A security company that patrols factories, ports and rail yards needs a small unmanned aircraft to look over a site and carry a light load. It is a surveillance quadcopter with a thermal camera, a wide daylight camera and a long-lens daylight camera. They look ahead and obliquely down, and the pilot aims them from the ground. The aircraft sends live video, holds its position by satellite, and flies home if the control link drops. It flies outdoors in dry weather from rough ground.

The company tenders its fleet afresh every year and compares offers line by line. This is a middle-priced product: cost matters at each tender, but a shaking picture loses the contract. Patrol crews must be able to replace propellers and landing parts in the field with hand tools. The company keeps its present batteries and propeller size.

| Need | Target or limit |
|---|---|
| Volume | 6,000 a year |
| Propellers | 10 inch (254 mm) |
| Battery, carried on top | 6 cells, 25.2 V full, 8 Ah, 0.85 kg; XT60 connector; two 20 mm straps |
| User's equipment, hung under the middle | 1.5 kg |
| Room for it with the aircraft standing | 90 x 120 x 25 mm high |
| Empty mass, without battery or equipment | 1.25 kg at most |
| Power in hover, fully loaded | 630 W at most |
| Hover without equipment | 20 minutes at least |
| Size over the turning propellers | 650 x 650 mm at most |
| Camera aim | at least 30° down to 25° up |
| Touchdown at 1 m/s with drift | 290 N up and 110 N sideways at each ground contact, for a few milliseconds |

---

**What the aircraft has to lift and survive**

I expect about 1.30 kg empty, so 3.65 kg with battery and equipment, or 9.0 N a rotor. At most a 10-inch rotor of this class gives 38 N, which sizes the arms. The other case is touchdown. Four contacts at 290 N stop a 2.15 kg aircraft at 1,160 / 2.15 = 540 m/s², so the battery presses on its support with 0.85 x 540 = 459 N.

**Where the propellers go**

The rotors stand on a square with a 475 mm diagonal, which is 336 mm a side and leaves 82 mm between discs. The battery deck lies level with the blades and is 35 mm wide. A 400 mm diagonal would leave 29 mm, so the blades would hit the deck. The size limit would allow 560 mm, but the free arm would grow from 187.5 to 230 mm and sag 1.8 times as much.

The camera head sits in the front gap. The blades stay out of its view to about 60° either side of straight ahead.

**Plates or a moulded shell**

A moulded shell would need a large tool for 6,000 a year and would hide the wiring. I choose flat plates: arms clamped between a lower plate and a clamp plate, with a deck above on standoffs. Open bays suit dry-weather use and cool the boards.

**Arms that don't shake the picture**

Each arm is 19 x 8 mm (I = 793 mm⁴ with its chamfers). As a cantilever at 38 N:

| Solid arm | E, GPa | Sag, FL³/3EI | Motor tilt |
|---|---|---|---|
| Phenolic laminate | 8 | 13 mm | 6° |
| Carbon laminate | 55 | 1.9 mm | 0.9° |
| Aluminium 6061-T6 | 69 | 1.5 mm | 0.7° |

Phenolic is out. Aluminium bends least and its plate costs less, which counts in a product that is priced again each year. But aluminium arms would add 4 x 32 cm³ x (2.7 - 1.6) g/cm³ = 141 g to an aircraft that has no mass to spare, so the arms are carbon laminate. Four 22 x 9 mm windows in each arm save 37 g an aircraft and bring the sag to about 2.3 mm. Stress at the first window is 38 x 111 x 4 / 406 = 42 MPa.

An arm's forked root slides on a 4 mm dowel 10 mm from the centre, and one M3 bolt holds it at 34 mm. The plates' middles are 11 mm apart, so full thrust puts about 38 x 203 / 11 = 700 N into each plate. Phenolic laminate 4 mm thick carries that, and so does carbon laminate of 2 mm: the bolt bears on them with 58 and 117 MPa, and each stands at least twice that.

The lower plate and the deck are 2 mm carbon laminate. In phenolic, at 4 and 3 mm, they would weigh 99 g instead of 63 g, and the nose that holds the cameras would bend more: its stiffness goes with 8 x (4³ + 3³) = 728 against 55 x (2³ + 2³) = 880. At touchdown the battery's 459 N puts about 226 MPa into the deck between its standoffs, roughly half of what carbon laminate bears. The clamp plate stays phenolic, which insulates it from the speed controller above.

**Landing**

Four 27 mm legs on 9 mm feet stand at 117 x 158 mm. A brace joins the front and rear arm on each side. Each leg's 10 mm flange sits in a seat in the brace, drawn up by one M3 screw.

The shank is 5 mm across with a tapped hole inside. Bending at its fillet is 110 x 34.8 / 10.7 = 358 MPa, plus 23 MPa from the upward load. I estimate a local peak of 460 MPa, so the legs are 7075-T6, which yields at about 500.

The equipment hangs from the braces. Its straps belong near the legs: at mid-span a hard landing would put about 131 MPa into a brace. Phenolic laminate can crack at that and drop the load on a later flight, so the braces are carbon laminate, which bears several times as much.

**Aiming the cameras**

A servo on the head's own axis would take every landing shock through its output bearing. I set it behind the head instead, with a 16 mm horn, a wire pushrod and a 23.5 mm lever. The horn moves 65° forward and 48° back, which tilts the head from 37° down to 30° up. Near the lower end the linkage approaches dead centre, so this head can't look straight down.

| Axis | Needs | Has |
|---|---|---|
| Rotor, loaded hover | 117 W / 764 rad/s = 0.15 N m | 0.3 N m rated, 0.6 peak |
| Camera tilt, 40 g head, 10 mm off balance | 0.004 N m | about 0.09 N m near level, where the linkage gives least |

**Pieces and how they are made**

| Pieces | Material | Process |
|---|---|---|
| Clamp plate (4 mm), booms (8) | phenolic laminate | routed |
| Lower plate, deck (2 mm), braces (6) | carbon laminate | routed |
| Arms (8 mm) | carbon laminate | routed; windows go right through, so one arm serves both hands |
| Legs | aluminium 7075-T6 | turned, anodised |
| Feet, standoffs | aluminium 6061-T6 | turned, anodised |
| Mast, boom caps, camera housing and cover, brackets, servo mount | PA6-GF30 | injection-moulded; drafted, with walls mostly about 2 mm |
| Pushrod | stainless spring steel 301 | bent wire |
| Lead ducts | PVC | sawn from extruded section |
| Battery pad, lead grip | EPDM rubber | cut from strip and sheet |
| Flight controller, power board | FR4 | four-layer boards, made in panels |

**Bought parts**

The main ones are 3115 outrunners of 900 rpm/V, three-blade propellers, a four-channel 60 A speed controller, a vision computer, three camera modules, radios and a 13 g metal-gear servo.

**Keeping radios and wiring apart**

The satellite receiver holds the compass, so it stands on a mast 173 mm behind the centre, away from the battery leads. The two control receivers sit on boom tips 321 mm apart. The video aerial stands behind the deck. The body shades it straight ahead, and the carbon lower plate shades it straight down. Both shadows stay open: if the picture breaks up there, the aerial must move.

Motor leads run through ducts on the arms to the speed controller. Loaded hover draws 596 / 22.2 = 27 A through a plug rated at 60 A. The flight controller holds the current to that rating, since the main circuit has no fuse. The power board's feed has a 3 A fuse.

**Assembly and field repair**

1. Dowels and studs go into the lower plate, the dowels with a drop of epoxy (not in the model yet) since the plate grips them over only 2 mm, then the clamp plate, arms and booms.
2. Braces, legs, ducts and motors follow, then the electronics from the bottom up.
3. Mast, boom caps, camera head and linkage come next.
4. The deck closes the frame, and the propellers go on last.

One nut frees a propeller, and one screw from above frees a leg. An arm is a workshop job, because the motor leads must be unsoldered to leave the duct.

**Check against the brief**

| Target | Verdict |
|---|---|
| 6,000 a year | Not shown: the processes suit it, but machine hours for 24,000 arms a year and the cost for the tender must be worked out before release |
| 10-inch propellers | Met: 2 x 127 = 254 mm |
| Battery | Met: XT60 plug; straps pass round the deck; screw heads under the battery lie flush; the discs leave at least 82 mm for its width |
| 1.5 kg equipment | Met in hover, with 9.0 N a rotor of the 36 N that the blades as drawn give; carbon braces to be tested in a hard landing |
| Room beneath | Met: 103 x 144 mm between soles, 34 mm under the lowest bolt ends |
| Empty mass 1.25 kg | Missed: about 1.30 kg. The pieces come to 1,235 g and the wires to about 60 g, of which the motor leads are 12 x 0.21 m x 18 g/m = 45 g. That leaves about 45 g, plus what the rubber mounts and the spring add, to find in the clamp plate, booms, braces and ducts without softening the frame |
| 630 W loaded | To be tested: 4 x 144 W for the rotors plus about 20 W of electronics makes 596 W, only 5% under the limit, and a more cautious rotor efficiency gives 880 W. If the test comes out above 630 W, a more efficient 10-inch propeller or motor is needed |
| 20 minutes | To be tested: 142 Wh (80% of the battery) / 282 W = 30 minutes |
| 650 x 650 mm | Met: 590 x 590 mm |
| Camera aim | Met: 37° down, 30° up |
| Touchdown | To be tested: the leg has little margin, and concrete may just bend it, in which case the 5 mm shank must grow |
| Field repair | Met for propellers, legs and feet |
| Live video, position hold, flight home | Not shown: the radios, satellite receiver and flight controller are in, but the return on a lost link has still to be set up, and all three flown |

Other weak spots:
- I estimate that the frame rings sideways between 95 and 124 Hz. Aluminium arms would give 104 to 136 Hz, but carbon has only 55 / 69 = 0.8 of their stiffness. The rotors turn at 93 Hz with the battery alone and 122 Hz fully loaded, so almost any load can meet a resonance. Balanced propellers and filters in the flight controller help the steering, but filters can't still the picture. The camera head and its servo must stand together on rubber mounts, whose carrier and softness have to be worked out and tested. Until then the need for a steady picture is missed.
- The tilt linkage has 0.5° of play before the servo's own. A light spring must take it up, or the long-lens picture will shake. It has to pull from the carrier on the rubber mounts, so its force and place are worked out with them.
- Nothing is sealed against rain.

The model that follows still lacks the dowels' epoxy, the rubber mounts, the spring and the last saving in mass. I won't release it until all of them are in, the machine hours and cost are worked out, and the tests still open above are passed.

design.py (build123d, millimetres) builds the pieces and their assembly, and ends with product, the parts list, where each made piece names the folder of its shop programs. Part 1 of 3:

FILE: design.py
"""Surveillance quadcopter on a routed plate frame. The nose points to -y, the aircraft's left side to +x."""

import math

from build123d import *


# Sheet and fastener holes
BEAM_T, PLATE_T, LOWER_T = 8, 4, 2  # arms and booms, clamp plate, lower plate
BRACE_T, DECK_T = 6, 2
M3_HOLE, M2_HOLE = 3.2, 2.2
FITTED_HOLE = 3.1  # for the arms' M3 bolts
ARM_EDGE, BOOM_EDGE, CLAMP_EDGE = 0.8, 0.5, 0.5  # chamfers round the arms, the booms and the clamp plate
PILOT = 1.8  # for 2.2 tapping screws
INSERT_D, INSERT_L = 4, 4  # M3 heat-set inserts

# Mouldings
WALL, THIN_WALL, RIB_T, ROOT_R = 2, 1.6, 1.2, 0.8
DRAFT, FINE_DRAFT, SHUT_DRAFT = 1, 0.6, 3  # SHUT_DRAFT: on faces where the mould's halves shut on each other
PLAY = 0.5  # across a moulded seat or window

# Legs
LEG_X, LEG_Y = 58.5, 79
LEG_D, LEG_L = 5, 27
# The flange is sunk in the brace, on which it bears with 19 MPa when its screw is drawn to 1.2 kN
LEG_FLANGE_D, LEG_FLANGE_T, LEG_FILLET, LEG_SEAT_D = 10, 2, 1.2, 10.1
LEG_STUD_D, LEG_STUD_L = 4, 8.5  # M4
LEG_RELIEF_D, LEG_RELIEF_L = 3, 1.5
FOOT_D, FOOT_H = 11, 9
SOLE_D, SOLE_H, FLARE_TOP = 14, 1, 4.5  # the foot flares to its sole
TAP_DRILL, TAP_MOUTH, TAP_DEPTH, DRILL_DEPTH = 2.5, 3.3, 9, 10.5  # blind M3 holes in legs and standoffs
EDGE, STUD_LEAD, FOOT_EDGE = 0.2, 0.5, 0.8  # chamfers on turned pieces

# Heights of the frame's layers
STANDOFF_D, SHORT_STANDOFF = 5, 24
BRACE_Z = FOOT_H + LEG_L
ARM_Z = BRACE_Z + BRACE_T
LOWER_Z = ARM_Z - LOWER_T
CLAMP_Z = ARM_Z + BEAM_T
BAY_Z = CLAMP_Z + PLATE_T
DECK_Z = BAY_Z + SHORT_STANDOFF
DECK_TOP = DECK_Z + DECK_T
LONG_STANDOFF = DECK_Z - ARM_Z

# Arms, braces and lead ducts; sizes along an arm count from the aircraft's centre
WHEELBASE = 475
ARM_R, ARM_W, ARM_PAD_D = WHEELBASE / 2, 19, 30
ARM_ROOT, ARM_GAP, ARM_FORK_W = 5, 0.2, 4.1  # the four forked roots meet in the middle
DOWEL_D, DOWEL_SEAT, DOWEL_R = 4, 3.97, 10  # ISO 2338, one in each fork: with the bolt it holds the arm's bearing to 0.4 degrees
ARM_BOLT_R = 34
# A row of windows lightens the arm's outer half; it lies under the duct and the leads, with a rib under the duct's end
ARM_WINDOWS, ARM_WINDOW_FROM, ARM_WINDOW_PITCH = 4, 122, 25
ARM_WINDOW_L, ARM_WINDOW_W, ARM_WINDOW_EDGE = 22, 9, 0.3
EAR_ANGLE = 70
BRACE_W = 12
DUCT_FROM, DUCT_L, DUCT_W, DUCT_H, DUCT_WALL = 61, 111, 12, 5.5, 1  # 10 x 3.5 inside, for three 3 mm leads
# Each rotor: bearing of its arm, bearing of one blade, sense of turning seen from above
ROTORS = {"front right": (225, 91, 1), "front left": (315, 57, -1), "rear left": (45, 108, 1), "rear right": (135, 81, -1)}

# Plates and deck
BODY_W, BODY_FRONT, BODY_REAR = 36, -179, 94
ARM_LOBE_R, BOOM_LOBE_X, BOOM_LOBE_W, LOBE_FILLET, CLAMP_END = 50, 42, 12, 6, 47
WINDOW_W, WINDOW_L, WINDOW_YS = 14, 20, (-72, -98, -124)  # air to the power board
DECK_W, DECK_FRONT, DECK_REAR, DECK_CORNER = 35, -160, 81.5, 5
STANDOFF_X, MID_STANDOFF_Y, FRONT_STANDOFF_Y, REAR_STANDOFF_Y = 13, 41, -155, 76.5
SINK_D = 6.8  # ISO 10642 M3 head
PAD_W, PAD_L, PAD_T, PAD_CORNER = 30, 72, 1.5, 1

# Booms and their receivers
BOOM_W, BOOM_FROM, BOOM_TO, BOOM_BOLT_XS = 8, 15, 154, (25, 36)
CAP_FROM, CAP_W, CAP_D, CAP_UNDER, CAP_EDGE = 142, 12, 15, 1.8, 0.6
RECEIVER_X, RECEIVER_W, RECEIVER_T, RECEIVER_TOP = 160.5, 13, 1.5, 56
RECEIVER_CAN_W, RECEIVER_CAN_H, RECEIVER_TAB_D = 8, 2.5, 2.4
RIBBON_W, RIBBON_T, RIBBON_FROM, RIBBON_LIFT = 6, 0.8, 44, 128

# Mast and satellite receiver
MAST_ANGLE, MAST_W, MAST_T, MAST_CROWN, MAST_RIM, MAST_RIB = 24, 24, 8, 8, 2.4, 0.6
MAST_ROOT_Y = 90.5  # where its middle line meets the lower plate
MAST_SKIRT = 1.8  # its flanks end so far under the middle line
KEEL_X, KEEL_DEPTH, KEEL_END = 7, 5, 158  # two ribs under it, with the receiver's lead between them
MAST_WAY_W, MAST_WAY_END = 12, 168  # the lead's way in through the foot and up into the tray
MAST_FOOT_W, MAST_FOOT_FROM, MAST_FOOT_H, MAST_FOOT_CORNER = 40, 79.5, 5, 3
MAST_BOLT_X, MAST_BOLT_Y, MAST_BOLT_BOSS = 14.5, 84.5, 7.5
TRAY_Y, TRAY_W, TRAY_L, TRAY_TOP, TRAY_H = 173, 25, 25.5, 80, 7
NOTCH_X, NOTCH_W, NOTCH_L, NOTCH_H = 8, 3.5, 1.5, 2  # to lift the receiver
GPS_W, GPS_T, GPS_CAN_W, GPS_CAN_H, PATCH_W, PATCH_H = 22, 1, 18, 2.5, 18, 4

# Video aerial, upright on the mast's foot behind the deck and lower than the pack, on a right-angle SMA bulkhead jack (1/4-36 in a 6.5 hole)
AERIAL_Y, AERIAL_D, AERIAL_L = 88, 7, 18
SMA_D, SMA_PITCH, SMA_HOLE, SMA_FLATS, SMA_NUT_H, SMA_BARREL, SMA_GRIP = 6.35, 0.706, 6.5, 8, 2, 9.5, 4.5
SMA_BODY, SMA_FERRULE_D, SMA_TAIL = 6, 3, 7
BOSS_D, BOSS_SEAT, BOSS_ROOF = 14, 8.5, 2.5  # the jack's flange bears under the roof
MMCX_D, MMCX_NOSE, MMCX_TOP, MMCX_Y, COAX_D = 2.4, 3, 7, 2, 1.8  # its lead's plug on the transmitter

MOTOR_D, MOTOR_SEAT, MOTOR_SEAT_D, MOTOR_TOP = 37.3, 26, 14, 42
MOTOR_PCD, MOTOR_OPENING, MOTOR_FLANGE, SHAFT_D = 19, 9, 4.2, 5
STATOR_D, STATOR_L, STATOR_Z, SLOTS, TOOTH_W, OVERHANG = 31, 15, 6.5, 12, 2, 1.8
POLES, AIR_GAP, TUBE_D = 14, 0.25, 13
BEARING_D, BEARING_W, BEARING_RACE_D, BEARING_ZS = 11, 5, 7, (2, 17)  # 685
BELL_Z, BELL_H = 6, 16
PHASE_D, PHASE_PITCH, PHASE_TAIL, PHASE_Z = 3, 3.1, 17, 2  # 16 AWG silicone leads

# Bought propeller 10 x 5, three blades
HUB_D, HUB_H, HUB_WALL, HUB_BOSS_D, HUB_RIB, PROP_BORE = 20, 8, 2, 9.6, 1.4, 5.05
BLADES, BLADE_LAND, CAMBER = 3, 0.6, 0.04
# Blade stations: radius, leading and trailing edge across, their heights over the seat, thickness
BLADE = [(6, 6, -6, 6.2, 1.4, 3), (12, 8.5, -8.2, 6.4, 0.6, 3), (21, 11, -10.6, 6.5, -0.7, 2.8), (33, 12.2, -12.2, 6.3, -1.8, 2.6),
         (46, 11.9, -11.9, 5.9, -1.7, 2.4), (62, 10.7, -10.4, 5.4, -0.6, 2.1), (81, 8.8, -8.6, 4.9, 0.7, 1.8), (100, 6.9, -6.8, 4.5, 1.9, 1.5),
         (113, 5.6, -5.6, 4.3, 2.7, 1.3), (121, 4.4, -4.9, 4.2, 3.3, 1.1), (125, 2.6, -4.5, 4.3, 3.7, 1), (127, -1, -4.3, 4.3, 4, 0.8)]
AEROFOIL = [(0, 0), (0.12, 0.75), (0.32, 1), (0.55, 0.85), (0.8, 0.45), (1, 0)]  # share of the chord, share of the thickness

# Central stack, 30.5 mm square
STACK_PITCH, BOARD_T, GROMMET_HOLE, GROMMET_D, GROMMET_LIP = 30.5, 1.6, 4, 6.5, 1.2
NUT_H, STACK_SPACER = 2.4, 5
PRESS_NUT_D, PRESS_NUT_H, PRESS_SHANK_D, PRESS_SEAT = 5.6, 1.5, 4.23, 4.2  # M3 broaching nuts in the clamp plate
ESC_Z = BAY_Z + PRESS_NUT_H + GROMMET_LIP
FC_Z = ESC_Z + BOARD_T + 2 * GROMMET_LIP + STACK_SPACER
ESC_W, ESC_L, ESC_TAB_X, ESC_TAB_W = 38, 43, -28, 18
PHASE_PAD_XS, PHASE_PAD_Y, SUPPLY_PAD_X, SUPPLY_PAD_Y, SOLDER_PAD_H = (3, 6.4, 9.8), 19, -24, 4.5, 0.3
FC_W, BOARD_CORNER = 38, 3
# Sockets on the flight controller's edges
HARNESS_Y, USB_Y, SOCKET_H = -5.6, 5.8, 2.9
RECEIVER_SOCKET_XS, LINK_SOCKET_X = (-8.9, 7.9), -0.5  # the row leaves room for a nut driver beside the harness socket
CAPACITOR_D, CAPACITOR_L, CAPACITOR_X, CAPACITOR_Z, CAPACITOR_TILT = 10, 18, -23, 70.5, 11
CAPACITOR_LEGS, CAPACITOR_LEG_D = [(-20.2, -2.5), (-20.2, 2.5)], 0.8
BED_X, BED_L, BED_W = -26.4, 3, 1.8  # silicone under the capacitor, between the battery pads
XT60_W, XT60_T, XT60_L, XT60_PITCH, XT60_NECK = 15.6, 8.2, 35, 7.2, 10
XT60_AT, XT60_RISE, XT60_ROLL = (-71.5, 10, 66), 49, -20
LEAD_D, LEAD_PITCH, LEAD_SWEEP, FEED_D = 5.2, 2 * SUPPLY_PAD_Y, 8, 1.4  # 10 AWG battery leads, which leave their pads 8 degrees aft; 22 AWG feed wires
LEAD_Z = ESC_Z + BOARD_T + SOLDER_PAD_H + LEAD_D / 2
FUSE_D, FUSE_L, FUSE_LEG_D, FUSE_X, FUSE_Y = 3.2, 9, 0.6, -20.8, 10  # of the power board's feed, along the board's edge behind the battery tab
FUSE_Z = BOARD_T + SOLDER_PAD_H + FUSE_LEG_D / 2
FUSE_COVER = 0.8  # silicone over the fuse and its leg
TIE_W, TIE_T, TIE_HEAD, TIE_RUN = 2.5, 1, (4.7, 3.6, 5), 7.5  # holds the feed wires on the battery leads, so far from their pads
SPLICE_D, SPLICE_L, SPLICE_Y, SPLICE_OFF = 5, 13, -18, 2  # the feed's sleeved joint, in front of the boom; its axis lies so far above and inside the right brace's edge
SPLICE_LAP = 3  # of its silicone, on each face of that edge

# Front and rear bay
POWER_W, POWER_L, POWER_Y, BOARD_SPACER = 45, 98, -99.5, 3
COMPUTER_W, COMPUTER_L, COMPUTER_HOLES, COMPUTER_POST = 30, 90, (23, 83), 15
CHIP_W, CHIP_H = 15, 1.4
# Parts on the computer, from its centre: x, y, turn
COMPUTER_CAPACITORS = [(-13, -36, 0), (-9.5, -34, 90), (-13, -23.5, 0), (-12.6, -15.5, 90), (-13, -4, 0), (-13, 8.5, 0), (-12.9, 26, 90), (-13, 33.5, 0), (-7.5, 37.5, 90),
                       (13, -33, 0), (13, -18, 0), (13, 4, 0), (13, 30, 0)]
COMPUTER_COILS = [(-12.4, -29.5, 0), (-9.2, -19.5, 0), (-9.2, 33, 0), (11.5, 21, 0)]
COMPUTER_RESISTORS = [(-13.8, -19.3, 0), (-12.2, -19.3, 0), (-9, -25, 0), (-9, -28, 0), (-13.5, -11, 0), (-13.5, -8, 0), (-13.3, 1, 90), (-13.3, 3, 90), (-13.5, 13, 0),
                      (-13.6, 21.5, 0), (-12.5, 37.3, 90), (-6, -37, 90), (-13, 29.5, 90), (-9, 27, 0)]
COMPUTER_INLET = (-9.8, 18)  # its upright socket for supply and serial link
# Sockets on the power board, from its centre
SUPPLY_SOCKET, COMPUTER_SOCKET = (-8, 7), (-15.5, 25)
SERVO_SOCKET, VIDEO_SOCKET, LINK_SOCKET = (2, -44), (POWER_W / 2, 32), (0, 43)
# Its three converters (12 V, 5 V, servo): x, y, turn; the places of the parts about each converter; and the parts that stand by themselves
CONVERTERS = [(5.5, 23, 0), (-11.5, -7.5, 180), (-2, -26, 180)]
CHOKE_AT, OUTPUT_CAN_AT, INPUT_CERAMIC_AT = (-12, -2.6, 180), (-13, 5.4, 0), (-3.4, 5.6, 0)
CHIP_AT, DIODE_AT, SENSE_RESISTORS_AT = (0, 0, 180), (-3.4, -7.2, 0), [(6.6, 3, 90), (6.6, -0.6, -90)]
INLET_CAN_AT, LAMP_RESISTORS = (-16.5, -33, 90), [(-16, 11.5, 0), (-13.2, 2.6, 0), (-15.8, -19, 90)]
RAIL_CERAMICS = [(-14.5, 14.5, 0), (-8, 35, 0), (-20.2, 0, 90), (-20.2, -13.5, 90), (-12.6, -19.5, 90), (-18.5, -45, 0), (-13.6, -24.3, 0), (-19.8, -23, 90), (-18.5, 43, 90)]
INLET_CAN, OUTPUT_CAN, CAN_BASE_H = (10, 10), (6.3, 5.8), 2  # diameter, height
CHOKE, CERAMIC, RESISTOR, DIODE, SO8 = (7.3, 6.6, 2.8), (3.2, 1.6, 1.6), (1.6, 0.8, 0.5), (4.3, 2.6, 2.2), (3.9, 4.9, 1.6)  # Bourns SRP7028; cases 1206, 0603, SMA and SO-8
POWER_Z = ARM_Z + BOARD_SPACER
COMPUTER_Z = POWER_Z + BOARD_T + COMPUTER_POST
VIDEO_Y, VIDEO_W, VIDEO_L, VIDEO_H, VIDEO_PITCH = 60.5, 27, 25, 6, 20

# JST plugs: pitch, width beyond the outer pins, thickness and length of the nose, height of its middle over the board.
PLUGS = {"SH": (1, 1.5, 1.3, 1.3, 1.46), "GH": (1.25, 3, 1.9, 1.15, 1.8), "PH": (2, 3.8, 3.8, 3, 2.86)}
PLUG_GRIP, PLUG_RIM, SOCKET_SET = 2.5, 0.5, 0.7  # SOCKET_SET: a mouth lies so far inside its board's edge
CAMERA_SOCKET_XS, FEED_SOCKET_X = (-6.4, 0, 6.4), 4.5

# Camera head, about its tilt axis
TILT_Y, TILT_Z = -202, 58
HEAD_W, HEAD_H, HEAD_L, HEAD_CORNER, HEAD_WALL, HEAD_FACE, HEAD_EDGE = 33.6, 32.8, 34, 4, 1.8, 4.5, 0.8
LENSES = {"Thermal camera": (-6.2, 8), "Wide camera": (-6.2, -8), "Zoom camera": (7.2, 0)}
LENS_D, LENS_SEAT, LENS_RECESS_D, LENS_RECESS, LENS_PROUD = 10, 10.2, 13.2, 3, 3
MODULE_W, MODULE_L = 12, 9
FENCE_X, FENCE_T, FENCE_H = 0.5, 1, 3  # the rib between the cameras, which keeps them square
STEM_D, FOAM_T, FOAM_SQUEEZE = 6, 3, 1  # the cover's stems and their foam dots
STEMS = [(x, z + math.copysign(2, z)) for x, z in LENSES.values()]
STEM_END = HEAD_FACE + MODULE_L + FOAM_T - FOAM_SQUEEZE - HEAD_L / 2
COVER_SCREWS, SCREW_BOSS_D, SCREW_BOSS_Y = [(9, 10.4), (9, -10.4)], 4.4, -5
WELL_D, WELL_BORE, LIP_H = 7.4, 5, 2  # the cover's screw wells and its locating lip
COVER_SLOT, SLOT_W, SLOT_H = (-5.7, -1), 8, 4
GRIP_W, GRIP_H, GRIP_SLIT, GRIP_SLIT_L = 12, 9, 0.8, 8.4  # squeezes the three 1 mm camera leads
TRUNNION_D, TRUNNION_X, SLEEVE_D, SLEEVE_L, PIVOT_BORE = 11, 17.75, 6, 5, 6.1
INSERT_PAD_W = 8  # inside each trunnion
LEVER_T, LEVER_EYE_T, LEVER_Y, LEVER_ROOT_Z, LEVER_PIN_Z = 3, 2, 1.5, 12, 23.5  # the housing is widest at LEVER_Y
LEVER_ROOT_R, LEVER_EYE_R, LEVER_STUB_R = 3, 2.2, 2.2
LEVER_ROOT, LEVER_PIN = (LEVER_Y, LEVER_ROOT_Z), (LEVER_Y, LEVER_PIN_Z)

# Camera brackets, tilt servo and pushrod
BRACKET_IN, BRACKET_WEB, BRACKET_OUT, BRACKET_FOOT_H, BRACKET_FOOT_END, BRACKET_SCREW_Y = 9, 18, 26, 3, -151, -174.5
BRACKET_RIB, BRACKET_SPLAY, SPOT_D = 23.5, 3.5, 6.5  # the rib's face at its heel, and the angle at which it stands out toward the boss
PIVOT_Z, WEB_END_R, PIVOT_BOSS_R = TILT_Z - ARM_Z, 7, 6
DIMPLE, DIMPLE_D, DIMPLE_BOSS_R = (-195, 15.5), 4, 3.8  # the recess behind the pivot
# Corners of web, rib and the rib's coring: y, height over the lower plate, radius
WEB_SHAPE = [(-160, 0, 0), (-160, 15, 1.5), (TILT_Y, 22.5, 0), (TILT_Y, 9.5, 0), (-194.5, 8.5, 8), (-184, 0, 6)]
RIB_SHAPE = [(-163.5, 0.5, 1), (-163.5, 9, 2), (-179, 12.5, 60), (-192, 17, 20), (TILT_Y, 19, 0), (TILT_Y, 11, 0), (-194, 9.5, 8), (-183.5, 0.5, 6)]
RIB_CORING = [(-165.5, 3.5, 1), (-165.5, 7.5, 1), (-179, 10.5, 30), (-191, 14.5, 1), (-192, 10.5, 1), (-183, 3.5, 3)]
SERVO_X, SERVO_Y, SERVO_Z = 6.5, -167, 68.5
MOUNT_T, MOUNT_SCREW_YS, MOUNT_PILOT_L = 7.5, (-174, -155.5), 8
SERVO_L, SERVO_W, SERVO_UP, SERVO_DOWN, SERVO_AXIS = 22.8, 12.2, 6.8, 15.9, 6.1
SERVO_EARS, SERVO_EAR_T, SERVO_PITCH, SERVO_COLLAR = 32.3, 2.5, 27.8, 4
SPLINE_D, SPLINE_H, SPLINE_TEETH, HORN_T, HORN_PIN = 4.8, 3, 21, 1.5, 16
ROD_D, ROD_HOLE, ROD_STEP, ROD_BEND, ROD_TAIL = 1.2, 1.25, 3.2, 2.4, 2.7  # eyes and pivot bores together leave the head 0.5 degrees of play
KEEPER_D, KEEPER_L, KEEPER_GAP = 2.2, 1.5, 0.1  # crimped on the rod's straight legs, since a Z-bend can't pass so close an eye
SERVO_RANGE = (-65, 48)  # the controller's limits, of the servo's 180 degrees: the camera looks from 37 degrees down to 30 up
SERVO_MID = SERVO_AXIS - SERVO_L / 2
HORN_TOP = SERVO_UP + SERVO_COLLAR + SPLINE_H + 1.2
ROD_X = SERVO_X + HORN_TOP - HORN_T / 2
HORN_EYE = (ROD_X, SERVO_Y, SERVO_Z + HORN_PIN)
LEVER_EYE = (ROD_X, TILT_Y + LEVER_PIN[0], TILT_Z + LEVER_PIN[1])
ROD_L = math.dist(HORN_EYE, LEVER_EYE)

UP = (Align.CENTER, Align.CENTER, Align.MIN)
DOWN = (Align.CENTER, Align.CENTER, Align.MAX)


def turned(x, y, angle):
    c, s = math.cos(math.radians(angle)), math.sin(math.radians(angle))
    return x * c - y * s, x * s + y * c


def both(x, y):
    return [(-x, y), (x, y)]


def four(x, y, about=0):
    return both(x, about - y) + both(x, about + y)


def by_converters(x, y, turn):
    """The places on the power board of a part that each converter has."""
    return [(cx + turned(x, y, way)[0], cy + turned(x, y, way)[1], (way + turn) % 360) for cx, cy, way in CONVERTERS]


def outline(corners):
    """A face through corners (x, y, radius)."""
    with BuildSketch() as sketch:
        with BuildLine():
            Polyline(*[c[:2] for c in corners], close=True)
        make_face()
        for x, y, radius in corners:
            if radius:
                fillet(sketch.vertices().sort_by_distance((x, y, 0))[0], radius)
    return sketch.sketch


# Hole patterns
STACK_HOLES = four(STACK_PITCH / 2, STACK_PITCH / 2)
FRAME_BOLTS = four(*turned(ARM_BOLT_R, 0, 45))
DOWELS = four(*turned(DOWEL_R, 0, 45))
BOOM_SCREWS = [p for x in BOOM_BOLT_XS for p in both(x, 0)]
MID_STANDOFFS = four(STANDOFF_X, MID_STANDOFF_Y)
FRONT_STANDOFFS, REAR_STANDOFFS = both(STANDOFF_X, FRONT_STANDOFF_Y), both(STANDOFF_X, REAR_STANDOFF_Y)
END_STANDOFFS = FRONT_STANDOFFS + REAR_STANDOFFS
DECK_SINKS = MID_STANDOFFS + REAR_STANDOFFS  # every head under the pack lies flush
LEGS = four(LEG_X, LEG_Y)
MAST_BOLTS = both(MAST_BOLT_X, MAST_BOLT_Y)
BRACKET_SCREWS = both(STANDOFF_X, BRACKET_SCREW_Y)
MOUNT_SCREWS = [(SERVO_X - MOUNT_T / 2, y) for y in MOUNT_SCREW_YS]
BOARD_HOLES = four(COMPUTER_HOLES[0] / 2, COMPUTER_HOLES[1] / 2)
BOARD_POSTS = [(x, POWER_Y + y) for x, y in BOARD_HOLES]
VIDEO_POSTS = four(VIDEO_PITCH / 2, VIDEO_PITCH / 2, VIDEO_Y)
ARM_WINDOW_CENTRES = [(ARM_WINDOW_FROM + ARM_WINDOW_L / 2 + k * ARM_WINDOW_PITCH, 0) for k in range(ARM_WINDOWS)]
MOTOR_HOLES = four(*turned(MOTOR_PCD / 2, 0, 45))
SERVO_HOLES = [SERVO_MID - SERVO_PITCH / 2, SERVO_MID + SERVO_PITCH / 2]


# ---------------------------------------------------------------- routed frame
def make_arm():
    """Lies along x with its ear toward +y; two of the four are turned over. Its fork slides onto the dowel, clear of the stack screw."""
    half, inner = ARM_W / 2, LEG_X - BRACE_W / 2
    apex = LEG_Y + BRACE_W / 2 / math.tan(math.radians(EAR_ANGLE / 2))
    run = turned(26, 0, EAR_ANGLE - 90)
    ear = outline([(*turned(x, y, -45), r) for x, y, r in ((inner, inner, 0), (inner + run[0], apex + run[1], 0), (inner, apex, BRACE_W / 2))])
    with BuildPart() as arm:
        with BuildSketch() as plan:
            root = [(ARM_ROOT, ARM_ROOT - ARM_GAP), (half + ARM_GAP, half), (ARM_R, half)]
            Polygon(*[(x, -y) for x, y in root], *root[::-1], align=None)
            add(ear)
            with Locations((ARM_R, 0)):
                Circle(ARM_PAD_D / 2)
            flank = plan.vertices().filter_by(lambda v: abs(abs(v.Y) - half) < 0.01 and v.X > ARM_W).sort_by(Axis.X)
            fillet(flank[:2], 4)  # roots of the ear
            fillet(plan.vertices().filter_by(lambda v: abs(abs(v.Y) - half) < 0.01 and v.X > ARM_R - ARM_PAD_D), 15)
            with Locations((STACK_PITCH / math.sqrt(2) / 2, 0)):
                SlotCenterToCenter(STACK_PITCH / math.sqrt(2), ARM_FORK_W, mode=Mode.SUBTRACT)
        extrude(amount=BEAM_T)
        chamfer(arm.edges().filter_by(Plane.XY), ARM_EDGE)
        with BuildSketch():
            with Locations(*ARM_WINDOW_CENTRES):
                SlotOverall(ARM_WINDOW_L, ARM_WINDOW_W)
        extrude(amount=BEAM_T, mode=Mode.SUBTRACT)
        chamfer(arm.edges(Select.LAST).filter_by(Plane.XY), ARM_WINDOW_EDGE)
        with Locations((ARM_BOLT_R, 0)):
            Hole(FITTED_HOLE / 2)
        with Locations(turned(LEG_X, LEG_Y, -45), *[(ARM_R + x, y) for x, y in MOTOR_HOLES]):
            Hole(M3_HOLE / 2)
        with Locations((ARM_R, 0)):
            Hole(MOTOR_OPENING / 2)
    return arm.part


def make_brace():
    """Lies upside down, with the seats of the legs' flanges on top."""
    with BuildPart() as brace:
        with BuildSketch():
            SlotCenterToCenter(2 * LEG_Y, BRACE_W)
        extrude(amount=BRACE_T)
        with Locations(*at(both(LEG_Y, 0), BRACE_T)):
            CounterBoreHole(M3_HOLE / 2, LEG_SEAT_D / 2, LEG_FLANGE_T)
    return brace.part


def make_boom():
    """Its pointed root nests between two arms."""
    apex = (ARM_W / 2 + ARM_GAP) * math.sqrt(2)
    side = [(BOOM_FROM, BOOM_FROM - apex, 0), (apex + BOOM_W / 2, BOOM_W / 2, 0), (BOOM_TO, BOOM_W / 2, 1)]
    with BuildPart() as boom:
        extrude(outline([(x, -y, r) for x, y, r in side] + side[::-1]), amount=BEAM_T)
        chamfer(boom.edges().filter_by(Plane.XY), BOOM_EDGE)
        with Locations(*[(x, 0) for x in BOOM_BOLT_XS]):
            Hole(M3_HOLE / 2)
    return boom.part


def centre_plan(front, *tail):
    """The body from its front end to the corners of its tail, with a lobe for each arm and each boom."""
    slant = ARM_W / math.sqrt(2)
    lobes = [(BOOM_LOBE_X, BOOM_LOBE_W / 2, 5), (BOOM_LOBE_W / 2 + slant, BOOM_LOBE_W / 2, LOBE_FILLET), (*turned(ARM_LOBE_R, -ARM_W / 2, 45), 4),
             (*turned(ARM_LOBE_R, ARM_W / 2, 45), 4), (BODY_W / 2, BODY_W / 2 + slant, 4)]
    side = [(BODY_W / 2, front, 4), *[(x, -y, r) for x, y, r in lobes[::-1]], *lobes, *tail]
    return outline(side + [(-x, y, r) for x, y, r in side[::-1]])


def make_lower_plate():
    with BuildPart() as plate:
        tail = [(BODY_W / 2, REAR_STANDOFF_Y, 4), (MAST_FOOT_W / 2, MAST_FOOT_FROM + 1, 4), (MAST_FOOT_W / 2, BODY_REAR, 3)]  # as wide as the mast's foot
        extrude(centre_plan(BODY_FRONT, *tail), amount=LOWER_T)
        with BuildSketch():
            with Locations(*[(0, y) for y in WINDOW_YS]):
                RectangleRounded(WINDOW_W, WINDOW_L, 3)
        extrude(amount=LOWER_T, mode=Mode.SUBTRACT)
        with Locations(*STACK_HOLES, *BOOM_SCREWS, *MID_STANDOFFS, *END_STANDOFFS, *MAST_BOLTS, *BRACKET_SCREWS):
            Hole(M3_HOLE / 2)
        with Locations(*FRAME_BOLTS):
            Hole(FITTED_HOLE / 2)
        with Locations(*DOWELS):
            Hole(DOWEL_SEAT / 2)
        with Locations(*BOARD_POSTS, *VIDEO_POSTS, *MOUNT_SCREWS):
            Hole(M2_HOLE / 2 + 0.1)
    return plate.part


def make_clamp_plate():
    with BuildPart() as plate:
        extrude(centre_plan(-CLAMP_END, (BODY_W / 2, CLAMP_END, 4)), amount=PLATE_T)
        chamfer(plate.edges().group_by(Axis.Z)[-1], CLAMP_EDGE)
        with Locations(*MID_STANDOFFS, *BOOM_SCREWS):
            Hole(M3_HOLE / 2)
        with Locations(*STACK_HOLES):
            Hole(PRESS_SEAT / 2)
        with Locations(*FRAME_BOLTS):
            Hole(FITTED_HOLE / 2)
        with Locations(*DOWELS):
            Hole(ARM_FORK_W / 2)
    return plate.part


def make_deck():
    with BuildPart() as deck:
        with BuildSketch():
            with Locations((0, (DECK_FRONT + DECK_REAR) / 2)):
                RectangleRounded(DECK_W, DECK_REAR - DECK_FRONT, DECK_CORNER)
        extrude(amount=DECK_T)
        with Locations(*FRONT_STANDOFFS):
            Hole(M3_HOLE / 2)
        with Locations(*[(x, y, DECK_T) for x, y in DECK_SINKS]):
            CounterSinkHole(M3_HOLE / 2, SINK_D / 2, counter_sink_angle=90)
    return deck.part


def make_battery_pad():
    with BuildPart() as pad:
        with BuildSketch():
            RectangleRounded(PAD_W, PAD_L, PAD_CORNER)
        extrude(amount=PAD_T)
    return pad.part


def make_lead_grip():
    """Bonded inside the camera cover, over its slot; the leads slide in from the side."""
    with BuildPart() as grip:
        with BuildSketch():
            RectangleRounded(GRIP_W, GRIP_H, PAD_CORNER)
            with Locations((GRIP_W / 2, 0)):
                SlotOverall(2 * GRIP_SLIT_L, GRIP_SLIT, mode=Mode.SUBTRACT)
        extrude(amount=PAD_T)
    return grip.part


def make_lead_duct():
    with BuildPart() as duct:
        with BuildSketch(Plane.YZ):
            RectangleRounded(DUCT_W, DUCT_H, DUCT_WALL)
            Rectangle(DUCT_W - 2 * DUCT_WALL, DUCT_H - 2 * DUCT_WALL, mode=Mode.SUBTRACT)
        extrude(amount=DUCT_L)
    return duct.part


# ---------------------------------------------------------------- turned pieces
def tapped_hole():
    """A blind M3 hole down from z = 0: mouth, thread, the rest of the tap drill, and its point."""
    point = TAP_DRILL / 2 / math.tan(math.radians(59))
    with BuildPart() as hole:
        with BuildSketch(Plane.XZ):
            Polygon((0, 0), (0, -DRILL_DEPTH - point), (TAP_DRILL / 2, -DRILL_DEPTH), (TAP_DRILL / 2, -TAP_DEPTH), (1.5, -TAP_DEPTH), (1.5, 1.5 - TAP_MOUTH / 2),
                    (TAP_MOUTH / 2, 0), align=None)
        revolve(axis=Axis.Z)
    return hole.part


def standoff(length):
    hole = tapped_hole()
    with BuildPart() as part:
        Cylinder(STANDOFF_D / 2, length, align=UP)
        chamfer(part.edges().filter_by(GeomType.CIRCLE), EDGE)
        with Locations(Pos(0, 0, length), Rot(180, 0, 0)):
            add(hole, mode=Mode.SUBTRACT)
    return part.part


def make_long_standoff():
    return standoff(LONG_STANDOFF)


def make_short_standoff():
    return standoff(SHORT_STANDOFF)


def make_leg():
    hole = tapped_hole()
    with BuildPart() as leg:
        Cylinder(LEG_D / 2, LEG_L, align=UP)
        with Locations((0, 0, LEG_L)):
            Cylinder(LEG_FLANGE_D / 2, LEG_FLANGE_T, align=UP)
        fillet(leg.edges().filter_by(GeomType.CIRCLE).group_by(Axis.Z)[1].sort_by(SortBy.RADIUS)[0], LEG_FILLET)
        chamfer(leg.edges().group_by(Axis.Z)[-1], EDGE)
        Cylinder(LEG_RELIEF_D / 2, LEG_RELIEF_L, align=DOWN)
        with Locations((0, 0, -LEG_RELIEF_L)):
            Cylinder(LEG_STUD_D / 2, LEG_STUD_L - LEG_RELIEF_L, align=DOWN)
        chamfer(leg.edges().group_by(Axis.Z)[0], STUD_LEAD)
        with Locations((0, 0, LEG_L + LEG_FLANGE_T)):
            add(hole, mode=Mode.SUBTRACT)
    return leg.part


def make_foot():
    """Knurled, and tapped M4 for the leg's stud."""
    with BuildPart() as foot:
        with BuildSketch(Plane.XZ):
            Polygon((0, 0), (SOLE_D / 2, 0), (SOLE_D / 2, SOLE_H), (FOOT_D / 2, FLARE_TOP), (FOOT_D / 2, FOOT_H), (0, FOOT_H), align=None)
        revolve(axis=Axis.Z)
        chamfer(foot.edges().group_by(Axis.Z)[-1], FOOT_EDGE)
        chamfer(foot.edges().group_by(Axis.Z)[0], EDGE)
        with Locations((0, 0, FOOT_H)):
            CounterSinkHole(LEG_STUD_D / 2, LEG_STUD_D / 2 + 0.1, counter_sink_angle=90)
    return foot.part


# ---------------------------------------------------------------- bought propellers
def aerofoil(station, side):
    """Points from the leading to the trailing edge: side 1 the upper face, -1 the lower, 0 the mean line."""
    r, lead_y, trail_y, lead_z, trail_z, thick = station
    chord = lead_y - trail_y
    return [(r, lead_y - s * chord, lead_z + s * (trail_z - lead_z) + 4 * s * (1 - s) * CAMBER * chord + side * (BLADE_LAND + t * (thick - BLADE_LAND)) / 2) for s, t in AEROFOIL]


def blade_section(station):
    upper, lower = aerofoil(station, 1), aerofoil(station, -1)
    shares = [s for s, _ in AEROFOIL]
    return Face(Wire([Edge.make_spline([Vector(p) for p in upper], parameters=shares), Edge.make_line(upper[-1], lower[-1]),
                      Edge.make_spline([Vector(p) for p in lower], parameters=shares), Edge.make_line(lower[0], upper[0])]))


def make_propeller_ccw():
    slope = math.tan(math.radians(DRAFT))
    with BuildPart() as blade:
        loft([blade_section(station) for station in BLADE])
    with BuildPart() as coring:  # from below, between boss and rim
        with BuildSketch():
            Circle(HUB_D / 2 - HUB_WALL)
            Circle(HUB_BOSS_D / 2, mode=Mode.SUBTRACT)
            with PolarLocations(HUB_D / 4, BLADES):
                Rectangle(HUB_D / 2, HUB_RIB, mode=Mode.SUBTRACT)
        extrude(amount=HUB_H - HUB_WALL, taper=DRAFT)
    with BuildPart() as propeller:
        Cone(HUB_D / 2, HUB_D / 2 - slope * HUB_H, HUB_H, align=UP)
        with PolarLocations(0, BLADES):
            add(blade.part)
        add(coring.part, mode=Mode.SUBTRACT)
        Hole(PROP_BORE / 2)  # on the 5 mm motor shaft
    return propeller.part


def make_propeller_cw():
    other = make_propeller_ccw()
    with BuildPart() as propeller:
        add(other)
        mirror(about=Plane.XZ, mode=Mode.REPLACE)
    return propeller.part


# ---------------------------------------------------------------- moulded fittings
MAST_AXIS = Plane((0, MAST_ROOT_Y, 0), (-1, 0, 0), (0, *turned(1, 0, MAST_ANGLE)))
TRAY_Z = TRAY_TOP - ARM_Z
# The mast's underside runs from the lower plate up its flanks' edges to the tray's floor: y and z of its two knees
MAST_KNEES = [(MAST_ROOT_Y + (MAST_SKIRT + z * math.cos(math.radians(MAST_ANGLE))) / math.sin(math.radians(MAST_ANGLE)), z) for z in (0, TRAY_Z - TRAY_H)]


def lean(height, angle=DRAFT):
    return height * math.tan(math.radians(angle))


def mirrored(side):
    """A closed row of corners from those on one side of x = 0."""
    return side + [(-x, *rest) for x, *rest in side[::-1]]


def under_mast(reach=100):
    """All that lies below the mast's underside."""
    (y0, z0), (y1, z1) = MAST_KNEES
    with BuildPart() as under:
        with BuildSketch(Plane.YZ):
            Polygon((y0 - reach, -reach), (y1 + reach, -reach), (y1 + reach, z1), (y1, z1), (y0, z0), (y0 - reach, z0), align=None)
        extrude(amount=reach, both=True)
    return under.part


def mast_body():
    """The mast as seen from above, before it is cored."""
    under, ridge = under_mast(), MAST_T / 2 + MAST_RIB
    section = outline(mirrored([(MAST_W / 2 + lean(MAST_T, SHUT_DRAFT), -MAST_T, 0), (MAST_W / 2, MAST_RIM / 2, 1), (MAST_CROWN / 2, MAST_T / 2, 0), (MAST_CROWN / 2 - 0.2, ridge, 0)]))
    with BuildPart() as mast:
        with BuildSketch(MAST_AXIS.offset(-2 * MAST_T)):
            add(section)
        extrude(amount=math.hypot(TRAY_Y - MAST_ROOT_Y, TRAY_Z) + 2 * MAST_T)
        split(bisect_by=Plane.XY.offset(TRAY_Z - 1), keep=Keep.BOTTOM)
        with BuildSketch(Plane.XY.offset(TRAY_Z)):
            with Locations((0, TRAY_Y)):
                RectangleRounded(TRAY_W, TRAY_L, 2)
        extrude(amount=-2 * TRAY_H, taper=-DRAFT)
        with BuildSketch():
            with Locations((0, (MAST_FOOT_FROM + BODY_REAR) / 2)):
                RectangleRounded(MAST_FOOT_W, BODY_REAR - MAST_FOOT_FROM, MAST_FOOT_CORNER)
        extrude(amount=MAST_FOOT_H, taper=SHUT_DRAFT)
        with Locations((0, AERIAL_Y)):  # boss for the aerial's jack
            Cone(BOSS_D / 2, BOSS_D / 2 - lean(BOSS_SEAT + BOSS_ROOF, SHUT_DRAFT), BOSS_SEAT + BOSS_ROOF, align=UP)
        add(under, mode=Mode.SUBTRACT)
        with BuildSketch(Plane.XY.offset(TRAY_Z)):  # pocket for the receiver's shield
            with Locations((0, TRAY_Y)):
                RectangleRounded(GPS_CAN_W + 3 * PLAY, GPS_CAN_W + 3 * PLAY, 1)
        extrude(amount=WALL - TRAY_H, taper=SHUT_DRAFT, mode=Mode.SUBTRACT)
        with Locations(*[(x, TRAY_Y - TRAY_L / 2, TRAY_Z) for x, _ in both(NOTCH_X, 0)]):
            Box(NOTCH_W, 2 * NOTCH_L, NOTCH_H, align=DOWN, mode=Mode.SUBTRACT)
    return mast.part


def make_mast():
    """Stands on z = 0, the lower plate's upper face. It is a channel, open below."""
    body, inner, roof = mast_body(), MAST_W / 2 - WALL, MAST_T / 2 + MAST_RIB - WALL
    length = math.hypot(TRAY_Y - MAST_ROOT_Y, TRAY_Z)
    channel = outline(mirrored([(inner + lean(MAST_T, SHUT_DRAFT), -MAST_T, 0), (inner, MAST_RIM / 2 - 1.4, ROOT_R), (MAST_CROWN / 2 - 2, roof, 2)]))
    with BuildPart() as room:
        with BuildSketch(MAST_AXIS):
            add(channel)
        extrude(amount=length)
        split(bisect_by=Plane.XZ.offset(-MAST_WAY_END))
        with BuildSketch(Plane.XY.offset(-1)):  # in the foot, round the bolts' bosses
            with Locations((0, (MAST_FOOT_FROM + BODY_REAR) / 2)):
                RectangleRounded(MAST_FOOT_W - 2 * WALL, BODY_REAR - MAST_FOOT_FROM - 2 * WALL, MAST_FOOT_CORNER - WALL)
            with Locations(*[(x + math.copysign(WALL, x), y - WALL) for x, y in MAST_BOLTS]):
                RectangleRounded(MAST_BOLT_BOSS + 2 * WALL, MAST_BOLT_BOSS + 2 * WALL, MAST_BOLT_BOSS / 2, mode=Mode.SUBTRACT)
            with Locations((0, (MAST_FOOT_FROM + BODY_REAR) / 2)):
                Rectangle(MAST_WAY_W, BODY_REAR - MAST_FOOT_FROM + 2 * WALL)
        extrude(amount=MAST_FOOT_H - WALL + 1)
    with BuildPart() as keels:
        with BuildSketch(MAST_AXIS.offset(MAST_T)):
            with Locations(*both(KEEL_X, (1.5 - KEEL_DEPTH) / 2)):
                Trapezoid(RIB_T + 2 * lean(KEEL_DEPTH + 1.5), KEEL_DEPTH + 1.5, 90 - DRAFT, rotation=180)
        extrude(amount=length)
        with BuildSketch(Plane.YZ):
            Polygon((BODY_REAR + 1, 0), (KEEL_END - 15, 0), (KEEL_END, TRAY_Z), (BODY_REAR + 1, TRAY_Z), align=None)
        extrude(amount=MAST_W, both=True, mode=Mode.INTERSECT)
    with BuildPart() as mast:
        add(body)
        add(room.part, mode=Mode.SUBTRACT)
        add(keels.part)
        with BuildSketch():  # the jack comes from below, and its flange can't turn
            with Locations((0, AERIAL_Y)):
                RegularPolygon((SMA_FLATS + PLAY) / 2, 6, major_radius=False, rotation=90)
        extrude(amount=BOSS_SEAT, taper=DRAFT, mode=Mode.SUBTRACT)
        with BuildSketch():  # way for its ferrule
            with Locations((0, MAST_FOOT_FROM)):
                Rectangle(SMA_FERRULE_D + 2 * PLAY, 2 * (AERIAL_Y - MAST_FOOT_FROM))
        extrude(amount=BOSS_SEAT - SMA_NUT_H, taper=DRAFT, mode=Mode.SUBTRACT)
        with Locations((0, AERIAL_Y)):
            Hole(SMA_HOLE / 2)
        with Locations(*MAST_BOLTS):
            Hole(M3_HOLE / 2 + 0.1)
    return mast.part


def boom_socket():
    """The cap's room for the boom's end, with a glue line all round."""
    with BuildPart() as socket:
        with BuildSketch(Plane.YZ.offset(CAP_FROM)):
            with Locations((0, BEAM_T / 2)):
                RectangleRounded(BOOM_W + PLAY, BEAM_T + PLAY, 1)
        extrude(amount=BOOM_TO - CAP_FROM, taper=FINE_DRAFT)
        fillet(socket.edges().group_by(Axis.X)[-1], 0.6)
    return socket.part


def boom_cap_body():
    height, socket = RECEIVER_TOP - RECEIVER_T - ARM_Z + CAP_UNDER, boom_socket()
    with BuildPart() as cap:
        with Locations((RECEIVER_X, 0, -CAP_UNDER)):
            Cone(CAP_D / 2, CAP_D / 2 - lean(height), height, align=UP)
        chamfer(cap.edges().group_by(Axis.Z)[-1], CAP_EDGE)
        with BuildSketch(Plane.YZ.offset(CAP_FROM)) as sleeve:
            with Locations((0, BEAM_T / 2)):
                Trapezoid(CAP_W, BEAM_T + 2 * CAP_UNDER, 90 - DRAFT)
            fillet(sleeve.vertices().group_by(Axis.Y)[-1], 1.5)
        extrude(amount=RECEIVER_X - CAP_FROM)
        add(socket, mode=Mode.SUBTRACT)
        chamfer(cap.faces().sort_by(Axis.X)[0].inner_wires()[0].edges(), 0.4)
        with BuildSketch(Plane.XY.offset(height - CAP_UNDER)):
            with Locations((RECEIVER_X, 0)):
                RectangleRounded(RECEIVER_CAN_W + PLAY, RECEIVER_CAN_W + PLAY, 1)
        extrude(amount=-RECEIVER_CAN_H - PLAY, taper=DRAFT, mode=Mode.SUBTRACT)
    return cap.part

def make_boom_cap():
    """Bonded over the boom's end; z = 0 is the boom's underside."""
    body, roof = boom_cap_body(), RECEIVER_TOP - RECEIVER_T - ARM_Z - RECEIVER_CAN_H - PLAY - THIN_WALL
    with BuildPart() as coring:  # from below
        with Locations((RECEIVER_X, 0, -CAP_UNDER)):
            Cone(CAP_D / 2 - THIN_WALL, CAP_D / 2 - THIN_WALL - lean(roof + CAP_UNDER), roof + CAP_UNDER, align=UP)
        split(bisect_by=Plane((BOOM_TO + THIN_WALL, 0, 0), z_dir=(1, 0, -lean(1))))
        fillet(coring.edges().group_by(Axis.Z)[-1], ROOT_R)
    with BuildPart() as cap:
        add(body)
        add(coring.part, mode=Mode.SUBTRACT)
    return cap.part


HEAD_FRONT, HEAD_REAR = -HEAD_L / 2, HEAD_L / 2 - HEAD_WALL  # the housing's face and its rim
HEAD_FLOOR = HEAD_FRONT + HEAD_FACE
RIM_W, RIM_H = (size - 2 * lean(HEAD_REAR - LEVER_Y) for size in (HEAD_W, HEAD_H))
MOUTH_W, MOUTH_H = RIM_W - 2 * THIN_WALL, RIM_H - 2 * THIN_WALL


def across(y):
    """The plane square to the head's line of sight; it faces forward, and its axes are x and z."""
    return Plane.XZ.offset(-y)


def housing_room():
    """The housing's inside, with pads for the inserts, the cameras' fence and the cover's two bosses."""
    depth, pad_x, pilot_l = HEAD_REAR - HEAD_FLOOR, TRUNNION_X - INSERT_L, SCREW_BOSS_Y - HEAD_FRONT - WALL
    with BuildPart() as room:
        with BuildSketch(across(HEAD_REAR)):
            RectangleRounded(MOUTH_W, MOUTH_H, HEAD_CORNER - THIN_WALL)
        extrude(amount=depth, taper=FINE_DRAFT)
        fillet(room.edges().group_by(Axis.Y)[0], 0.2)
        with BuildSketch(across(HEAD_FLOOR)):  # corings beside the single lens
            for x, z in COVER_SCREWS:
                with Locations((x - 1, math.copysign(11, z))):
                    RectangleRounded(12, 6, 2)
        extrude(amount=HEAD_FACE - WALL, taper=DRAFT)
        with BuildSketch(across(INSERT_PAD_W / 2)):
            with Locations(*both(pad_x + WALL, 0)):
                RectangleRounded(2 * WALL, INSERT_PAD_W, ROOT_R)
        extrude(amount=INSERT_PAD_W / 2 - HEAD_FLOOR, taper=-FINE_DRAFT, mode=Mode.SUBTRACT)
        with BuildSketch(across(HEAD_FLOOR)):
            with Locations((FENCE_X, 0)):
                Rectangle(FENCE_T, HEAD_H)
        extrude(amount=-FENCE_H, mode=Mode.SUBTRACT)
        with Locations(across(SCREW_BOSS_Y)):
            with Locations(*COVER_SCREWS):
                Cone(SCREW_BOSS_D / 2, SCREW_BOSS_D / 2 + lean(SCREW_BOSS_Y - HEAD_FRONT), SCREW_BOSS_Y - HEAD_FRONT, align=UP, mode=Mode.SUBTRACT)
                Cone(PILOT / 2 + 0.05, PILOT / 2 + 0.05 - lean(pilot_l, FINE_DRAFT), pilot_l, align=UP)
    return room.part


def make_camera_housing():
    """About the tilt axis, open to the rear. Each camera is centred by its barrel."""
    room = housing_room()
    with BuildPart() as housing:
        with BuildSketch(across(LEVER_Y)) as waist:
            RectangleRounded(HEAD_W, HEAD_H, HEAD_CORNER)
        extrude(waist.sketch, amount=LEVER_Y - HEAD_FRONT, taper=DRAFT)
        extrude(waist.sketch, amount=LEVER_Y - HEAD_REAR, taper=DRAFT)
        fillet(housing.edges().group_by(Axis.Y)[0], HEAD_EDGE)
        with BuildSketch(Plane.YZ.offset(ROD_X - LEVER_T / 2)):  # lever for the pushrod
            with Locations(LEVER_PIN):
                Circle(LEVER_EYE_R)
            with Locations(LEVER_ROOT):
                Circle(LEVER_ROOT_R)
            Polygon(*[(LEVER_Y + y, z) for y, z in mirrored([(LEVER_ROOT_R, LEVER_ROOT_Z), (LEVER_EYE_R, LEVER_PIN_Z)])], align=None)
            with Locations(LEVER_PIN):
                Circle(ROD_HOLE / 2, mode=Mode.SUBTRACT)
        extrude(amount=LEVER_T)
        with Locations(*[(ROD_X + x, *LEVER_PIN) for x, _ in both(LEVER_T / 2, 0)]):  # thinner at the eye, for the rod's bend
            Box(LEVER_T - LEVER_EYE_T, 6, 6, mode=Mode.SUBTRACT)
        with BuildSketch(Plane.YZ.offset(ROD_X)):
            with Locations(LEVER_ROOT):
                Circle(LEVER_STUB_R)
        extrude(amount=MOUTH_W / 2 - ROD_X)
        with Locations(Plane.YZ.offset(TRUNNION_X), Plane.ZY.offset(TRUNNION_X)):
            Cylinder(TRUNNION_D / 2, WALL, align=DOWN)
        add(room, mode=Mode.SUBTRACT)
        with Locations(Plane.YZ.offset(TRUNNION_X), Plane.ZY.offset(TRUNNION_X)):
            Hole(INSERT_D / 2, INSERT_L + 1)
        with Locations(across(HEAD_FRONT)):
            with Locations(*LENSES.values()):
                CounterBoreHole(LENS_SEAT / 2, LENS_RECESS_D / 2, LENS_RECESS, depth=HEAD_FACE + 0.5)
    return housing.part


def cover_wells():
    """The bores in which the cover's two screws lie sunk."""
    depth = HEAD_L / 2 - SCREW_BOSS_Y - THIN_WALL
    with BuildPart() as wells:
        with Locations(across(HEAD_L / 2)):
            with Locations(*COVER_SCREWS):
                Cone(WELL_BORE / 2, WELL_BORE / 2 - lean(depth, FINE_DRAFT), depth, align=UP)
                Cylinder(M2_HOLE / 2 + 0.1, depth + THIN_WALL, align=UP)
    return wells.part


def make_camera_cover():
    """Its three stems back the cameras in their seats, each through a foam dot."""
    inner, wells, reach = across(HEAD_REAR), cover_wells(), HEAD_REAR - SCREW_BOSS_Y
    with BuildPart() as cover:
        with BuildSketch(inner):
            RectangleRounded(RIM_W, RIM_H, HEAD_CORNER)
        extrude(amount=-HEAD_WALL)
        fillet(cover.edges().group_by(Axis.Y)[-1], HEAD_EDGE)
        with BuildSketch(inner):  # locating lip
            RectangleRounded(MOUTH_W - PLAY, MOUTH_H - PLAY, HEAD_CORNER - THIN_WALL)
            RectangleRounded(MOUTH_W - PLAY - 2 * RIB_T, MOUTH_H - PLAY - 2 * RIB_T, HEAD_CORNER - THIN_WALL - RIB_T, mode=Mode.SUBTRACT)
            with Locations(*COVER_SCREWS):
                Rectangle(2 * WELL_D, 1.5 * WELL_D, mode=Mode.SUBTRACT)
        extrude(amount=LIP_H)
        for turn in (0, 90):  # cross-shaped stems
            with BuildSketch(across(STEM_END)):
                with Locations(*STEMS):
                    Rectangle(STEM_D - 1, RIB_T, rotation=turn)
            extrude(amount=STEM_END - HEAD_REAR, taper=-FINE_DRAFT)
        with Locations(inner):
            with Locations(*COVER_SCREWS):
                Cone(WELL_D / 2, WELL_D / 2 - lean(reach, FINE_DRAFT), reach, align=UP)
        add(wells, mode=Mode.SUBTRACT)
        with BuildSketch(inner):
            with Locations(COVER_SLOT):
                SlotOverall(SLOT_W, SLOT_H)
        extrude(amount=-HEAD_WALL, mode=Mode.SUBTRACT)
    return cover.part


def rib_face(inside=0):
    """The outer face of a bracket's rib, or a plane so far inside it."""
    return Plane((BRACKET_RIB - inside, RIB_SHAPE[0][0], 0), z_dir=(*turned(1, 0, BRACKET_SPLAY), 0))


def bracket_cheek():
    """The left bracket's outside: a thin web, a swept rib on it, and the boss round pivot and recess."""
    web, rib, pivot = outline(WEB_SHAPE), outline(RIB_SHAPE), (TILT_Y, PIVOT_Z)
    face, height = Plane.YZ.offset(BRACKET_WEB + WALL), BRACKET_OUT - BRACKET_WEB - WALL
    with BuildPart() as cheek:
        with BuildSketch(face):
            add(rib)
        extrude(amount=height, taper=DRAFT)
        split(bisect_by=rib_face(), keep=Keep.BOTTOM)
        with BuildSketch(Plane.YZ.offset(BRACKET_WEB)):
            add(web)
            with Locations(pivot):
                Circle(WEB_END_R)
        extrude(amount=WALL)
        with Locations(face):
            for centre, radius in ((pivot, PIVOT_BOSS_R), (DIMPLE, DIMPLE_BOSS_R)):
                with Locations(centre):
                    Cone(radius + lean(height), radius, height, align=UP)
        with Locations(Plane.YZ.offset(BRACKET_OUT)):
            with Locations(pivot):
                CounterSinkHole(PIVOT_BORE / 2, PIVOT_BORE / 2 + 0.6, counter_sink_angle=90)
            with Locations(DIMPLE):
                Cone(DIMPLE_D / 2 - lean(height), DIMPLE_D / 2, height, align=DOWN, mode=Mode.SUBTRACT)
    return cheek.part


def make_left_bracket():
    """Its foot stands on z = 0, round the front standoff, and takes one bolt."""
    cheek, pocket, top = bracket_cheek(), outline(RIB_CORING), BRACKET_FOOT_H + 0.4
    plan = outline([(BRACKET_IN, BODY_FRONT, 2), (BRACKET_WEB, BODY_FRONT, 0), (BRACKET_WEB, BRACKET_FOOT_END, 0), (BRACKET_IN, BRACKET_FOOT_END, 2)])
    with BuildPart() as coring:
        with BuildSketch(Plane.YZ.offset(BRACKET_WEB)):
            add(pocket)
        extrude(amount=BRACKET_OUT - BRACKET_WEB, taper=DRAFT)
        split(bisect_by=rib_face(WALL), keep=Keep.BOTTOM)
    with BuildPart() as bracket:
        with BuildSketch(Plane.YZ.offset(BRACKET_WEB)):
            Polygon((BODY_FRONT, -1), (BRACKET_FOOT_END, -1), (BRACKET_FOOT_END, top), (BODY_FRONT, top), align=None)
        extrude(amount=BRACKET_IN - BRACKET_WEB, taper=DRAFT)
        extrude(plan, amount=top, dir=(0, 0, 1), mode=Mode.INTERSECT)
        with Locations((STANDOFF_X, BRACKET_SCREW_Y, top)):
            CounterBoreHole(M3_HOLE / 2 + 0.1, SPOT_D / 2, top - BRACKET_FOOT_H)
        with Locations(*at([(STANDOFF_X, FRONT_STANDOFF_Y)], 0, True)):
            CounterSinkHole((STANDOFF_D + PLAY) / 2, STANDOFF_D / 2 + 0.6, counter_sink_angle=90)
        add(cheek)
        add(coring.part, mode=Mode.SUBTRACT)
    return bracket.part


def make_right_bracket():
    other = make_left_bracket()
    with BuildPart() as bracket:
        add(other)
        mirror(about=Plane.YZ, mode=Mode.REPLACE)
    return bracket.part


def make_servo_mount():
    """A ribbed wall that stands on z = 0; its window is open to the front, so the servo slides in with its lead."""
    mid, back = SERVO_Z + SERVO_MID - ARM_Z, SERVO_Y + (SERVO_W + PLAY) / 2
    front, rear, top = MOUNT_SCREW_YS[0] - SCREW_BOSS_D / 2, MOUNT_SCREW_YS[1] + SCREW_BOSS_D / 2, mid + SERVO_EARS / 2
    sill, lintel, nose = mid - (SERVO_L + PLAY) / 2, mid + (SERVO_L + PLAY) / 2, SERVO_Y - SCREW_BOSS_D / 2
    wall = outline([(front, -1, 0), (rear, -1, 0), (rear, sill, 0), (back + 6, top - 6, 2), (back - 1, top, 2), (nose, top, 1), (nose, lintel, 0), (back, lintel, 0.5),
                    (back, sill, 0.5), (front, sill, 1)])
    ear = SERVO_Y + SCREW_BOSS_D / 2
    low, high, left, right = THIN_WALL, sill - THIN_WALL, front + SCREW_BOSS_D, rear - SCREW_BOSS_D
    corings = [outline([(y, z, ROOT_R) for y, z in corners]) for corners in (
        [(left, low), (right, low), (right, high), (ear, high), (ear, sill - SCREW_BOSS_D), (left, sill - SCREW_BOSS_D)],
        [(back + THIN_WALL, sill), (rear - THIN_WALL, sill), (back + 6 - THIN_WALL, top - 6.5), (back + THIN_WALL, top - 4.2)])]
    with BuildPart() as mount:
        with BuildSketch(Plane.YZ.offset(SERVO_X)):
            add(wall)
        extrude(amount=-MOUNT_T, taper=DRAFT)
        split(bisect_by=Plane.XY)
        with BuildSketch(Plane.YZ.offset(SERVO_X - MOUNT_T)):
            add(corings)
        extrude(amount=MOUNT_T - WALL, taper=DRAFT, mode=Mode.SUBTRACT)
        with Locations(*[Plane.YZ.offset(SERVO_X) * Pos(SERVO_Y, SERVO_Z + h - ARM_Z) for h in SERVO_HOLES]):
            Hole(PILOT / 2, MOUNT_T)
        with Locations(*at(MOUNT_SCREWS, 0, True)):
            Hole(PILOT / 2, MOUNT_PILOT_L)
    return mount.part


def make_pushrod():
    """Along x, with a straight leg at each end; the eyes lie at y = 0."""
    with BuildPart() as rod:
        with BuildLine() as path:
            FilletPolyline((0, -ROD_TAIL), (0, ROD_STEP), (ROD_L, ROD_STEP), (ROD_L, -ROD_TAIL), radius=ROD_BEND)
        with BuildSketch(Plane.XZ.offset(ROD_TAIL)):
            Circle(ROD_D / 2)
        sweep(path=path.line)
        chamfer(rod.edges().group_by(Axis.Y)[0], EDGE)
    return rod.part


# ---------------------------------------------------------------- circuit boards
def make_flight_controller():
    with BuildPart() as board:
        with BuildSketch():
            RectangleRounded(FC_W, FC_W, BOARD_CORNER)
        extrude(amount=BOARD_T)
        with Locations(*STACK_HOLES):
            Hole(GROMMET_HOLE / 2)
    return board.part


def make_power_board():
    with BuildPart() as board:
        with BuildSketch():
            RectangleRounded(POWER_W, POWER_L, BOARD_CORNER)
        extrude(amount=BOARD_T)
        with Locations(*BOARD_HOLES):
            Hole(M2_HOLE / 2)
    return board.part


def can_capacitor(d, height):
    """A surface-mount can on its square base, whose cut corners mark the plus side."""
    with BuildPart() as can:
        Box(d + 0.3, d + 0.3, CAN_BASE_H / 2, align=UP)
        chamfer(can.edges().filter_by(Axis.Z).group_by(Axis.X)[0], d / 7)
        Cylinder(d / 2, height, align=UP)
        fillet(can.edges().group_by(Axis.Z)[-1], 0.5)
        with Locations((0, 0, CAN_BASE_H)):
            Torus(d / 2 + 0.3, 0.6, mode=Mode.SUBTRACT)
    return can.part


def chip_part(length, width, height):
    """A choke, coil, ceramic capacitor or resistor that lies on its pads."""
    with BuildPart() as part:
        Box(length, width, height, align=UP)
        fillet(part.edges().filter_by(Axis.Z), width / 8)
    return part.part


def leaded_part(body, count, pitch, width, span):
    """A chip or diode with a row of count leads on either side, span over their toes."""
    case = chip_part(*body)
    with BuildPart() as part:
        add(case)
        with GridLocations(0, pitch, 1, count):
            Box(span, width, 0.25, align=UP)
            Box((span + body[0]) / 2, width, body[2] / 2, align=UP)
    return part.part


# ---------------------------------------------------------------- the motor, bought as one unit; its leads point to -x
def make_motor_base():
    tube_top = BEARING_ZS[1] + BEARING_W
    with BuildPart() as base:
        Cone(13.5, 16, MOTOR_FLANGE, align=UP)
        Cylinder(TUBE_D / 2, tube_top, align=UP)
        with Locations(*MOTOR_HOLES):
            Hole(1.5)
        with PolarLocations(10.5, 3, -90, 270):
            Hole(2.2)  # air inlets
        with Locations((-14, 0)):
            Box(12, 3 * PHASE_PITCH, MOTOR_FLANGE, align=UP, mode=Mode.SUBTRACT)
        Hole(BEARING_D / 2 - 0.8)  # leaves the shoulder between the bearings
        Cylinder(BEARING_D / 2, BEARING_ZS[0] + BEARING_W, align=UP, mode=Mode.SUBTRACT)
        with Locations((0, 0, tube_top)):
            Hole(BEARING_D / 2, BEARING_W)
    return base.part
